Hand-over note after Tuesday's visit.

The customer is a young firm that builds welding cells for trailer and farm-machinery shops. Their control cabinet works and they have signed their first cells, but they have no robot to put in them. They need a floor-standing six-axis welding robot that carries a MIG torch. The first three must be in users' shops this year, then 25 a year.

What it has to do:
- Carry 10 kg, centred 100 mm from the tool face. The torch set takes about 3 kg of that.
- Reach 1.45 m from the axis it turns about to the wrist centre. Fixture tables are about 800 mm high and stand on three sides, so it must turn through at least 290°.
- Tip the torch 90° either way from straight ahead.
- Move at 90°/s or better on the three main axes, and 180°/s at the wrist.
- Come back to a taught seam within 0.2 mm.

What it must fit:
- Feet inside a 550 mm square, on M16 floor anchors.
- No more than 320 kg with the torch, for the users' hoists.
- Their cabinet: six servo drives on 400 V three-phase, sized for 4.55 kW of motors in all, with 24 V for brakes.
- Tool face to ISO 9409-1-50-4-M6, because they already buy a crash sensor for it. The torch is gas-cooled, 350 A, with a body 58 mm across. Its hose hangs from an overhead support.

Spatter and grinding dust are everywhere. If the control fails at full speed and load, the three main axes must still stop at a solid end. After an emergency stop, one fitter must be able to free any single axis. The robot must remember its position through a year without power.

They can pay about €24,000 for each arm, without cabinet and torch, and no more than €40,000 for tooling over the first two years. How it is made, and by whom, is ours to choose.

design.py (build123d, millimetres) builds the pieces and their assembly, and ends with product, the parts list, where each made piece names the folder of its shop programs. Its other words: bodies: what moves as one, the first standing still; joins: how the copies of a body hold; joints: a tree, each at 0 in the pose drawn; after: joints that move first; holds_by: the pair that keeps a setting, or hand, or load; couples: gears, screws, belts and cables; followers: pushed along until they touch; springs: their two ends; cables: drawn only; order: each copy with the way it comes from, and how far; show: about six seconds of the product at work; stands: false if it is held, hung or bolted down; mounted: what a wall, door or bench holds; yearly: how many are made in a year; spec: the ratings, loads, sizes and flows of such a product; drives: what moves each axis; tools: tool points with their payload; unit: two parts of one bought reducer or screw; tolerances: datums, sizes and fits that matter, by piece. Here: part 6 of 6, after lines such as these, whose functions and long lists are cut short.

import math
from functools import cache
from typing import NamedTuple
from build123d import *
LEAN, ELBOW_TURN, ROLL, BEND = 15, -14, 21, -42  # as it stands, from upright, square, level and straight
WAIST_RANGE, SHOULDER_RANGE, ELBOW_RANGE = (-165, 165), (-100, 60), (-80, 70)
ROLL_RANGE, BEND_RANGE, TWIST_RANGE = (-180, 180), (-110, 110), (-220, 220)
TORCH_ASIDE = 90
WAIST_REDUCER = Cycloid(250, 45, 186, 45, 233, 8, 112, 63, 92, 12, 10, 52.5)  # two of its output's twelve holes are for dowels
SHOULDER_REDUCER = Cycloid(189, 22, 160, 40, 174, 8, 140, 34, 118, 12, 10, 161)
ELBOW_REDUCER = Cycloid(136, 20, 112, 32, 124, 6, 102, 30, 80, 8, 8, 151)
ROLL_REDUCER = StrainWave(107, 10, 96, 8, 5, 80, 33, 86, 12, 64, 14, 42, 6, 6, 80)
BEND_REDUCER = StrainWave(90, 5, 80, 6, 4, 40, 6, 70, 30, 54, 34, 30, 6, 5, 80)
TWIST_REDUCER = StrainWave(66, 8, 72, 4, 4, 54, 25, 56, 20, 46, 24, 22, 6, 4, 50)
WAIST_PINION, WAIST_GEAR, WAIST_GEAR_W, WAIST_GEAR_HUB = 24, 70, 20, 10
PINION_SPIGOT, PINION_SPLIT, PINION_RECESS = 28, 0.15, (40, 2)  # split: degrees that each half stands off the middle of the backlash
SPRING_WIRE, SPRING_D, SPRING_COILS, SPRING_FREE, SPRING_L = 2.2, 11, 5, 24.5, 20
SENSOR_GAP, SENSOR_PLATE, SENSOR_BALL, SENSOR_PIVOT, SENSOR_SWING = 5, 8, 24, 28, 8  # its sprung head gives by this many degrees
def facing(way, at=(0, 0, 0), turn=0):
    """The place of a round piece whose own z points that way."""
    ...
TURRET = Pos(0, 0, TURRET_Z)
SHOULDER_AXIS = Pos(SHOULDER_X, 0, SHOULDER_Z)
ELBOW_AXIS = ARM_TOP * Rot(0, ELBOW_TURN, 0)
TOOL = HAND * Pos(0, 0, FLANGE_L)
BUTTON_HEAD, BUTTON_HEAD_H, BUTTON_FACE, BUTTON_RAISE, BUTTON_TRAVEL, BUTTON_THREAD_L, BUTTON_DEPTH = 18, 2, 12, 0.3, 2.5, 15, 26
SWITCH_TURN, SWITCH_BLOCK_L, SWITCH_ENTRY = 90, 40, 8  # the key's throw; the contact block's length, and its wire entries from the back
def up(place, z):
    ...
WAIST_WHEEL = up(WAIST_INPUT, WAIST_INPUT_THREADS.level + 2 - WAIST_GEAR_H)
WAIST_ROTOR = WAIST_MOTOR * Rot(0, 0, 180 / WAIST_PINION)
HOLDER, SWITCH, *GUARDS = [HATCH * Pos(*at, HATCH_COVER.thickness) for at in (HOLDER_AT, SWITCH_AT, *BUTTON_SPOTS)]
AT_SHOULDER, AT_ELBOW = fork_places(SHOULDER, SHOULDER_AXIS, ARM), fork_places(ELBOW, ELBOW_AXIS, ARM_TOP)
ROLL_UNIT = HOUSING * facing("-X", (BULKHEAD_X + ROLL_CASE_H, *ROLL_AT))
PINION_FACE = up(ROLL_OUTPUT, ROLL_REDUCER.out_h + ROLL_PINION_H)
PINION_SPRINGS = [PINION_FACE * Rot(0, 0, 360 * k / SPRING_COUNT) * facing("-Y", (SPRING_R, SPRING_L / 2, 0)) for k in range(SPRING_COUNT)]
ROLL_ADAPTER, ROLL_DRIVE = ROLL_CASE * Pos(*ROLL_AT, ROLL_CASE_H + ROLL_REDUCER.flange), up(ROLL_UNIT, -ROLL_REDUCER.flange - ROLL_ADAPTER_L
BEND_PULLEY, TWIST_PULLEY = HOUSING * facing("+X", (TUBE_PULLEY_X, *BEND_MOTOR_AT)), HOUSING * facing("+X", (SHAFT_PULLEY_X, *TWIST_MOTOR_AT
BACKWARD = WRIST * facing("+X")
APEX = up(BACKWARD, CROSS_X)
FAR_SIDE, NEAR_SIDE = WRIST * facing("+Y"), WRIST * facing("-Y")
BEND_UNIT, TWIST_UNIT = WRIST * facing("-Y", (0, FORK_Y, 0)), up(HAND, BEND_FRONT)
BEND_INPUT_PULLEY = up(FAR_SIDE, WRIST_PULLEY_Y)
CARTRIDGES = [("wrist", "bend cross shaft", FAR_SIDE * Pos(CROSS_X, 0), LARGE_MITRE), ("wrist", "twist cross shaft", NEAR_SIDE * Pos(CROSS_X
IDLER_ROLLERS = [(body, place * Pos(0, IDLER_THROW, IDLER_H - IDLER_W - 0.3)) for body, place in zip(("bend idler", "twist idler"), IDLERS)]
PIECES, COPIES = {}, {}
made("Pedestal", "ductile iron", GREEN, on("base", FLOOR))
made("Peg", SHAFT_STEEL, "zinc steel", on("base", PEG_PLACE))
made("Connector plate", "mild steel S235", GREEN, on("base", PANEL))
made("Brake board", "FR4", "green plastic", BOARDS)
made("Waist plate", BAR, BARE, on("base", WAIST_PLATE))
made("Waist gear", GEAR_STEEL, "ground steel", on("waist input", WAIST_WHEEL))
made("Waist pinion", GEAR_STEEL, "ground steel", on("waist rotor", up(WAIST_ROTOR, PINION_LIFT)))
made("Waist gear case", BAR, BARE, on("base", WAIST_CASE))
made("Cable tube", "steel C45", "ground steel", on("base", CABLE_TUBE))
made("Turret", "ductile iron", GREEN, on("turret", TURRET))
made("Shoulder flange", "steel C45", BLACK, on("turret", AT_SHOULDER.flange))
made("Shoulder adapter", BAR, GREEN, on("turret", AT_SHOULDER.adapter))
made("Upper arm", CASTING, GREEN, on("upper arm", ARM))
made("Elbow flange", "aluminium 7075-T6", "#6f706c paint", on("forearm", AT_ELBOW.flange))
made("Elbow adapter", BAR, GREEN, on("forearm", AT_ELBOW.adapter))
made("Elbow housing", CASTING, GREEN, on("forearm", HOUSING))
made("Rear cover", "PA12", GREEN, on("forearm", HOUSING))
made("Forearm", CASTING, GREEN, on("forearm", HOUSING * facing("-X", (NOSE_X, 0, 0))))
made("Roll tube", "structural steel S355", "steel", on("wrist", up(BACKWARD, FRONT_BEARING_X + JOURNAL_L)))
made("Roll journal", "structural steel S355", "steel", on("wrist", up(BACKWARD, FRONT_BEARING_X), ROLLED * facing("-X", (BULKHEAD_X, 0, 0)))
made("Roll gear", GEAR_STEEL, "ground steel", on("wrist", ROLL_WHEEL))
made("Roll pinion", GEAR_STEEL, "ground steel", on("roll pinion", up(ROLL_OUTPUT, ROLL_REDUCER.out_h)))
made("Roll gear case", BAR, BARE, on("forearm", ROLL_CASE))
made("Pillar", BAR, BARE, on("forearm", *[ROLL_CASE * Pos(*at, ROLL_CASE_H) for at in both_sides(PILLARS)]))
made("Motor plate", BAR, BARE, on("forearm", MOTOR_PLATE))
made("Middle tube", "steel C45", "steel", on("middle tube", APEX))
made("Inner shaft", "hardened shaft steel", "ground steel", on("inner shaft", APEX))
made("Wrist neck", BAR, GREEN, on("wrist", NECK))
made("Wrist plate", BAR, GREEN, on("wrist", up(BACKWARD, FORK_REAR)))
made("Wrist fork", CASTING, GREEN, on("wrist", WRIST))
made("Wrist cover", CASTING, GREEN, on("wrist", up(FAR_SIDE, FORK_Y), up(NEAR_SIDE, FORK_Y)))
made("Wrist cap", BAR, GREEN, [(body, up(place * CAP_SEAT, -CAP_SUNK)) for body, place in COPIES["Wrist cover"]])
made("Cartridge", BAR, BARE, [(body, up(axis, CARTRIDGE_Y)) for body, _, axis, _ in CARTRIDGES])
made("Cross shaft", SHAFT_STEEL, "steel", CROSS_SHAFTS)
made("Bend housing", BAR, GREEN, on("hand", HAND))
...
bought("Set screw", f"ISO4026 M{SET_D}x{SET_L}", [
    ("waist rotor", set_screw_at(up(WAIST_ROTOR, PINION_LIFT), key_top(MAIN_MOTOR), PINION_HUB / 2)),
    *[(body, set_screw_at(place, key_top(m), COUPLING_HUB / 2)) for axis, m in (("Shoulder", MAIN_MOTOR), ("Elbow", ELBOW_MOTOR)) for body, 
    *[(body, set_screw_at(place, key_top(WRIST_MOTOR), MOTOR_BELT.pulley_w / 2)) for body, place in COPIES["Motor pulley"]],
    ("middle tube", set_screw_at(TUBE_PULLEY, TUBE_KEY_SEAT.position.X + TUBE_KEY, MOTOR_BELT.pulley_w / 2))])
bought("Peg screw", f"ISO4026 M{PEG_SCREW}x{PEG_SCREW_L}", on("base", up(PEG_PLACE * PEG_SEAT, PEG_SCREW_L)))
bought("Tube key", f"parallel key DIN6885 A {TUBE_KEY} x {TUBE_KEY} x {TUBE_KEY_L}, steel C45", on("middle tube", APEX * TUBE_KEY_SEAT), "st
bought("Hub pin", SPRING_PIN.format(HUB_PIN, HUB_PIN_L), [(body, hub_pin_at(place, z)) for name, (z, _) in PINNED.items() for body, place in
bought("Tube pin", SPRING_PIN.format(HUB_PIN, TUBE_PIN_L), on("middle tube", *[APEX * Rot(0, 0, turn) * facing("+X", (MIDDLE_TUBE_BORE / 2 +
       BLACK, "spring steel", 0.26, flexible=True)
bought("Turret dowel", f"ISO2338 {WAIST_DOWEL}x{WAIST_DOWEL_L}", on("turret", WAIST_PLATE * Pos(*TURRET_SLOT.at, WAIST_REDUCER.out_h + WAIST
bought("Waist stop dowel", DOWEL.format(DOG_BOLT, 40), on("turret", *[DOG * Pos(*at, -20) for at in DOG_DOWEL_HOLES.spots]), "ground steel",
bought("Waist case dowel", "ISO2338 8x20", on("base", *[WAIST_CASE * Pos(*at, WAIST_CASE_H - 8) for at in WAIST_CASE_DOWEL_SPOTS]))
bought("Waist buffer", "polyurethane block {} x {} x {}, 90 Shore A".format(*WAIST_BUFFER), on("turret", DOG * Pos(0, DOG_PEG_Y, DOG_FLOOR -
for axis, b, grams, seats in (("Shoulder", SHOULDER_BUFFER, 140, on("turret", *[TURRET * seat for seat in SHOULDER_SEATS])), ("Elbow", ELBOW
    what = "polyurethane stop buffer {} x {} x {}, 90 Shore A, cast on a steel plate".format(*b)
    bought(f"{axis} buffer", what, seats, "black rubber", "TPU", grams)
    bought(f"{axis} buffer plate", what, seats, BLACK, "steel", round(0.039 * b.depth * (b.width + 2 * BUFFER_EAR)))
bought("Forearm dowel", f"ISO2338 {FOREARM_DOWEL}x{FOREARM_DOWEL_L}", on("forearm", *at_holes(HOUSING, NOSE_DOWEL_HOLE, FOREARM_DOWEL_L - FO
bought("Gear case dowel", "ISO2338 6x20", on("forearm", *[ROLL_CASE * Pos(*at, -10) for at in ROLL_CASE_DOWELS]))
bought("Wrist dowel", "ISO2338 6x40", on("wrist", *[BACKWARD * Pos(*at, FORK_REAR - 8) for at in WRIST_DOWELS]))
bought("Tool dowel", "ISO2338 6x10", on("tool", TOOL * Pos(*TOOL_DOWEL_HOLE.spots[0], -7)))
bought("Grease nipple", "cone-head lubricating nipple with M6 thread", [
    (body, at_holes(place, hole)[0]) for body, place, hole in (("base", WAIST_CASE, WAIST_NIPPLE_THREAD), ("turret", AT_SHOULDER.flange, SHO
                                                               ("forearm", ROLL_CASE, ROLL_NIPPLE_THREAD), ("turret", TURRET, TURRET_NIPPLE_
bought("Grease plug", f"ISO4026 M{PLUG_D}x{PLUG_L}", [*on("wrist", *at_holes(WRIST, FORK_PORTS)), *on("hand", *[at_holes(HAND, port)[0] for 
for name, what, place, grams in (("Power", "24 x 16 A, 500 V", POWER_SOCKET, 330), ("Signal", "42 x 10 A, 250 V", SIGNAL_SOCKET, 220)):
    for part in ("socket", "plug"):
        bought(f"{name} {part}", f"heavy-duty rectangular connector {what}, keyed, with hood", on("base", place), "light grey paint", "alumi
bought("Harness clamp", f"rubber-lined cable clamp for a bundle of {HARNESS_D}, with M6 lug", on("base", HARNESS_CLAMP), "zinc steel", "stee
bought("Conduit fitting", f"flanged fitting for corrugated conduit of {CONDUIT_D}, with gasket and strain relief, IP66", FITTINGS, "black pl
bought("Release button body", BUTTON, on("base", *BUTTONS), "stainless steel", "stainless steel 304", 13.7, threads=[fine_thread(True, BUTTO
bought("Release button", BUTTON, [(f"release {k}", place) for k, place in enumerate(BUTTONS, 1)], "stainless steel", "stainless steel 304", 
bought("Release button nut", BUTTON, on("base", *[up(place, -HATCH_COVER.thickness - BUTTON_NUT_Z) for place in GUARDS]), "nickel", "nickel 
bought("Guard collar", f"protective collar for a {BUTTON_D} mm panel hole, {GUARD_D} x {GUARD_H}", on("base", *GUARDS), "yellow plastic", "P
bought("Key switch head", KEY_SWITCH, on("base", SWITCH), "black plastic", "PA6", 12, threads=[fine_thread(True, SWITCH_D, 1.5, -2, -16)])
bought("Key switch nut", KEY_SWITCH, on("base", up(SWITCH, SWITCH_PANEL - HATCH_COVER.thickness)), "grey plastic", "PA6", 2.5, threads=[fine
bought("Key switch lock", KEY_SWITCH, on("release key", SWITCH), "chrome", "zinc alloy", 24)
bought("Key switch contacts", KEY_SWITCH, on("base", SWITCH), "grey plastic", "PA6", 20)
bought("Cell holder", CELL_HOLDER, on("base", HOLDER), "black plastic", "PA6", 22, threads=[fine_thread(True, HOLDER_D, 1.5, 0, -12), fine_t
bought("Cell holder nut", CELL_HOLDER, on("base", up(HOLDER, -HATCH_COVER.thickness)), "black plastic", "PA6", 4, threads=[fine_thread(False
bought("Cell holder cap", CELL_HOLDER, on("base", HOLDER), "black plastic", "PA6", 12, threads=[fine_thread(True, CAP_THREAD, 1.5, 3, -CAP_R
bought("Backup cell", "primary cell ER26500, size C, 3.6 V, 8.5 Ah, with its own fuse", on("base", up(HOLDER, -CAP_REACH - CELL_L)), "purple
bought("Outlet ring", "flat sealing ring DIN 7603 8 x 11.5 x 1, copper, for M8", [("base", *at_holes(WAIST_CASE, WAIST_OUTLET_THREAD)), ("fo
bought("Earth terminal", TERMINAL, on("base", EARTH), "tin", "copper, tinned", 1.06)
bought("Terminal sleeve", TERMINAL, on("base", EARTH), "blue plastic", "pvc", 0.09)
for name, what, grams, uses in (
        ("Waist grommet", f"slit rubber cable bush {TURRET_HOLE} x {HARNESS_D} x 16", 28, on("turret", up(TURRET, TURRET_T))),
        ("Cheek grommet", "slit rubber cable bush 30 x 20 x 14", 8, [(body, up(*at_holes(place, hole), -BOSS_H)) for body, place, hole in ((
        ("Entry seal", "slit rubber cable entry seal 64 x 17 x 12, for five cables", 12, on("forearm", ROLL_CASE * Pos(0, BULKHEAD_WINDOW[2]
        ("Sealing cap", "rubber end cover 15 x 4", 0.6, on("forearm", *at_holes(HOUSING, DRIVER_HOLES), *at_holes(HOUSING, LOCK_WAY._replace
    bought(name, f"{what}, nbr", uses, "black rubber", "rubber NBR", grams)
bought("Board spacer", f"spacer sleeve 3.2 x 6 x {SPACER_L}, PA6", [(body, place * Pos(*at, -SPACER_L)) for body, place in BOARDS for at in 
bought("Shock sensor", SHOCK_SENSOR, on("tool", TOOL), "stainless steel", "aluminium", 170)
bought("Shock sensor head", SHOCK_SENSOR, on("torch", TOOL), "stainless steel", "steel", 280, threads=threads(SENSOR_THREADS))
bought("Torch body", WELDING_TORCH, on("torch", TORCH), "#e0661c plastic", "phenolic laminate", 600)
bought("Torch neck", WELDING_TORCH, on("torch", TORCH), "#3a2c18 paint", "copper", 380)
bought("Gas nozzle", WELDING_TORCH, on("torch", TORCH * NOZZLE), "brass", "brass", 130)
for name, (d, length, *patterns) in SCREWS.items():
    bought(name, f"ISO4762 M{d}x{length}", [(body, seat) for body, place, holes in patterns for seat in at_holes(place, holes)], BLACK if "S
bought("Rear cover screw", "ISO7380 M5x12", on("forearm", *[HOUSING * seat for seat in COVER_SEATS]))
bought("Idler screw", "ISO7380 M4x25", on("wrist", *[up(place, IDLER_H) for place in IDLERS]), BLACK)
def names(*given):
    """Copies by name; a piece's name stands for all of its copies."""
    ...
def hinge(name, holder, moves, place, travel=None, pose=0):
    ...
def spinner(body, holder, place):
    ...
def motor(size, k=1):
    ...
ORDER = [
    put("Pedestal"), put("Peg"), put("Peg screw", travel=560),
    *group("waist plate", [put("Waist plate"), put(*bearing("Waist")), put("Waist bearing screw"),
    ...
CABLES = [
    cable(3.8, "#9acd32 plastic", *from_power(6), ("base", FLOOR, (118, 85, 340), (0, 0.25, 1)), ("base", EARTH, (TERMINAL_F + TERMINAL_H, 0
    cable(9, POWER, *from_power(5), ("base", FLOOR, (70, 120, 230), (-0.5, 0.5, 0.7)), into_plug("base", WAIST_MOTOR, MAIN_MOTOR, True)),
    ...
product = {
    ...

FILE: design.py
    "joints": [
        hinge("waist", "base", "turret", TURRET, WAIST_RANGE),
        hinge("shoulder", "turret", "upper arm", SHOULDER_AXIS * facing("+Y"), SHOULDER_RANGE, LEAN),
        hinge("elbow", "upper arm", "forearm", ELBOW_AXIS * facing("+Y"), ELBOW_RANGE, ELBOW_TURN),
        hinge("roll", "forearm", "wrist", BACKWARD, ROLL_RANGE, ROLL),
        hinge("bend", "wrist", "hand", FAR_SIDE, BEND_RANGE, BEND) | {"after": {"twist": TORCH_ASIDE}},
        hinge("twist", "hand", "tool", TOOL, TWIST_RANGE),
        hinge("shock sensor", "tool", "torch", up(TOOL, SENSOR_PIVOT), (-SENSOR_SWING, SENSOR_SWING)) | {"type": "ball", "holds_by": names("Shock sensor", "Shock sensor head")},
        hinge("pinion ring", "roll pinion", "pinion ring", PINION_FACE, (-1.5 * PINION_SPLIT, 1.5 * PINION_SPLIT)),
        *[hinge(body, "base", body, up(place, BUTTON_HEAD_H) * Rot(180, 0, 0), (0, BUTTON_TRAVEL)) | {"type": "slide"} for body, place in COPIES["Release button"]],
        hinge("release key", "base", "release key", SWITCH, (-SWITCH_TURN, 0)),
        spinner("waist input", "base", WAIST_WHEEL), spinner("waist rotor", "base", WAIST_ROTOR),
        spinner("shoulder rotor", "turret", AT_SHOULDER.rotor), spinner("elbow rotor", "forearm", AT_ELBOW.rotor),
        spinner("roll pinion", "forearm", ROLL_UNIT), spinner("roll rotor", "forearm", ROLL_DRIVE),
        spinner("bend input", "wrist", BEND_INPUT_PULLEY), spinner("middle tube", "wrist", APEX), spinner("bend rotor", "forearm", BEND_PULLEY),
        spinner("twist input", "hand", TWIST_UNIT), spinner("inner shaft", "wrist", APEX), spinner("twist rotor", "forearm", TWIST_PULLEY),
        *[spinner(shaft, body, axis) for body, shaft, axis, _ in CARTRIDGES],
        *[spinner(body, "wrist", place) for body, place in IDLER_ROLLERS]],
    "couples": [
        {"follows": "waist input", "drive": "waist", "ratio": -WAIST_REDUCER.ratio, "between": ["Waist reducer input-1", "Waist reducer output-1"], "unit": True},
        {"follows": "waist rotor", "drive": "waist input", "ratio": -WAIST_GEAR / WAIST_PINION, "between": ["Waist pinion-1", "Waist gear-1"]},
        {"follows": "shoulder rotor", "drive": "shoulder", "ratio": SHOULDER_REDUCER.ratio - 1, "between": ["Shoulder reducer input-1", "Shoulder reducer case-1"], "unit": True},
        {"follows": "elbow rotor", "drive": "elbow", "ratio": 1 - ELBOW_REDUCER.ratio, "between": ["Elbow reducer input-1", "Elbow reducer output-1"], "unit": True},
        {"follows": "roll pinion", "drive": "roll", "ratio": 1, "between": ["Roll pinion-1", "Roll gear-1"]},
        {"follows": "roll rotor", "drive": "roll pinion", "ratio": -ROLL_REDUCER.ratio, "between": ["Roll reducer input-1", "Roll reducer output-1"], "unit": True},
        {"follows": "bend input", "drive": "bend", "ratio": -BEND_REDUCER.ratio, "between": ["Bend reducer input-1", "Bend reducer output-1"], "unit": True},
        {"follows": "bend cross shaft", "drive": "bend input", "between": ["Wrist pulley-1", "Plain pulley-1"], "belt": "Wrist belt-1"},
        {"follows": "middle tube", "drive": "bend cross shaft", "ratio": -1, "between": ["Tube mitre gear-1", "Large mitre gear-1"]},
        {"follows": "bend rotor", "drive": "middle tube", "between": ["Motor pulley-1", "Tube pulley-1"], "belt": "Motor belt-1"},
        {"follows": "twist input", "drive": "twist", "ratio": -TWIST_REDUCER.ratio, "between": ["Twist reducer input-1", "Twist reducer output-1"], "unit": True},
        {"follows": "trunnion shaft", "drive": "twist input", "ratio": -1, "between": ["Small mitre gear-3", "Small mitre gear-4"]},
        {"follows": "twist cross shaft", "drive": "trunnion shaft", "between": ["Wrist pulley-2", "Plain pulley-2"], "belt": "Wrist belt-2"},
        {"follows": "inner shaft", "drive": "twist cross shaft", "ratio": -1, "between": ["Small mitre gear-1", "Small mitre gear-2"]},
        {"follows": "twist rotor", "drive": "inner shaft", "between": ["Motor pulley-2", "Shaft pulley-1"], "belt": "Motor belt-2"}],
    "followers": [{"joint": "pinion ring", "between": ["Pinion ring-1", "Roll gear-1"], "toward": -1}],
    "springs": [{"copy": spring, "from": ["roll pinion", list(place.position)], "to": ["pinion ring", list(up(place, SPRING_L).position)]} for spring, place in zip(names("Pinion spring"), PINION_SPRINGS)],
    # Each rated torque lies within the reducer's own, and within the motor's times the ratio, less a fifth or more for friction.
    "drives": [{"joint": joint, "by": by[:2], "rated": rated, "peak": peak, "speed": speed, "brake": True, **more} for joint, by, rated, peak, speed, more in (
        ("waist", motor("Main", 1), 700, 1700, 110, {}), ("shoulder", motor("Main", 2), 900, 1900, 100, {}), ("elbow", motor("Elbow"), 285, 750, 110, {}),
        ("roll", motor("Roll"), 50, 110, 220, {}), ("bend", motor("Wrist", 1), 40, 80, 220, {"with": "roll"}), ("twist", motor("Wrist", 2), 20, 45, 350, {"with": "bend"}))],
    "tools": [{"on": "Tool flange-1", "at": list(up(TOOL, 100).position), "payload_kg": 10}],
    "cables": CABLES,
    "order": ORDER,

    "show": [
        {"move": {"waist": 40, "shoulder": -45, "elbow": 12, "roll": -21, "bend": 20}, "seconds": 1.3},
        {"move": {"shoulder": -82, "elbow": 32, "roll": 25, "bend": 30, "twist": 60}, "seconds": 1},
        {"move": {"waist": -25, "roll": -65, "twist": -60}, "light": True, "seconds": 2, "steady": True},
        {"move": {"shoulder": -20, "elbow": 25, "roll": 0, "bend": -20, "twist": 0}, "seconds": 0.9},
        {"move": {"waist": 0, "shoulder": 0, "elbow": 0, "bend": 0}, "seconds": 0.9}],
    "stands": False,
    "mounted": ["Pedestal-1"],  # on four M16 anchors that belong to the floor
    "spec": {"grams": 258000,  # an estimate: 255 kg for the robot, and 3 kg of torch, sensor and bracket
             "volts": 400, "watts": 4550, "mates": [["Tool flange-1", "PCD 50"]]}}
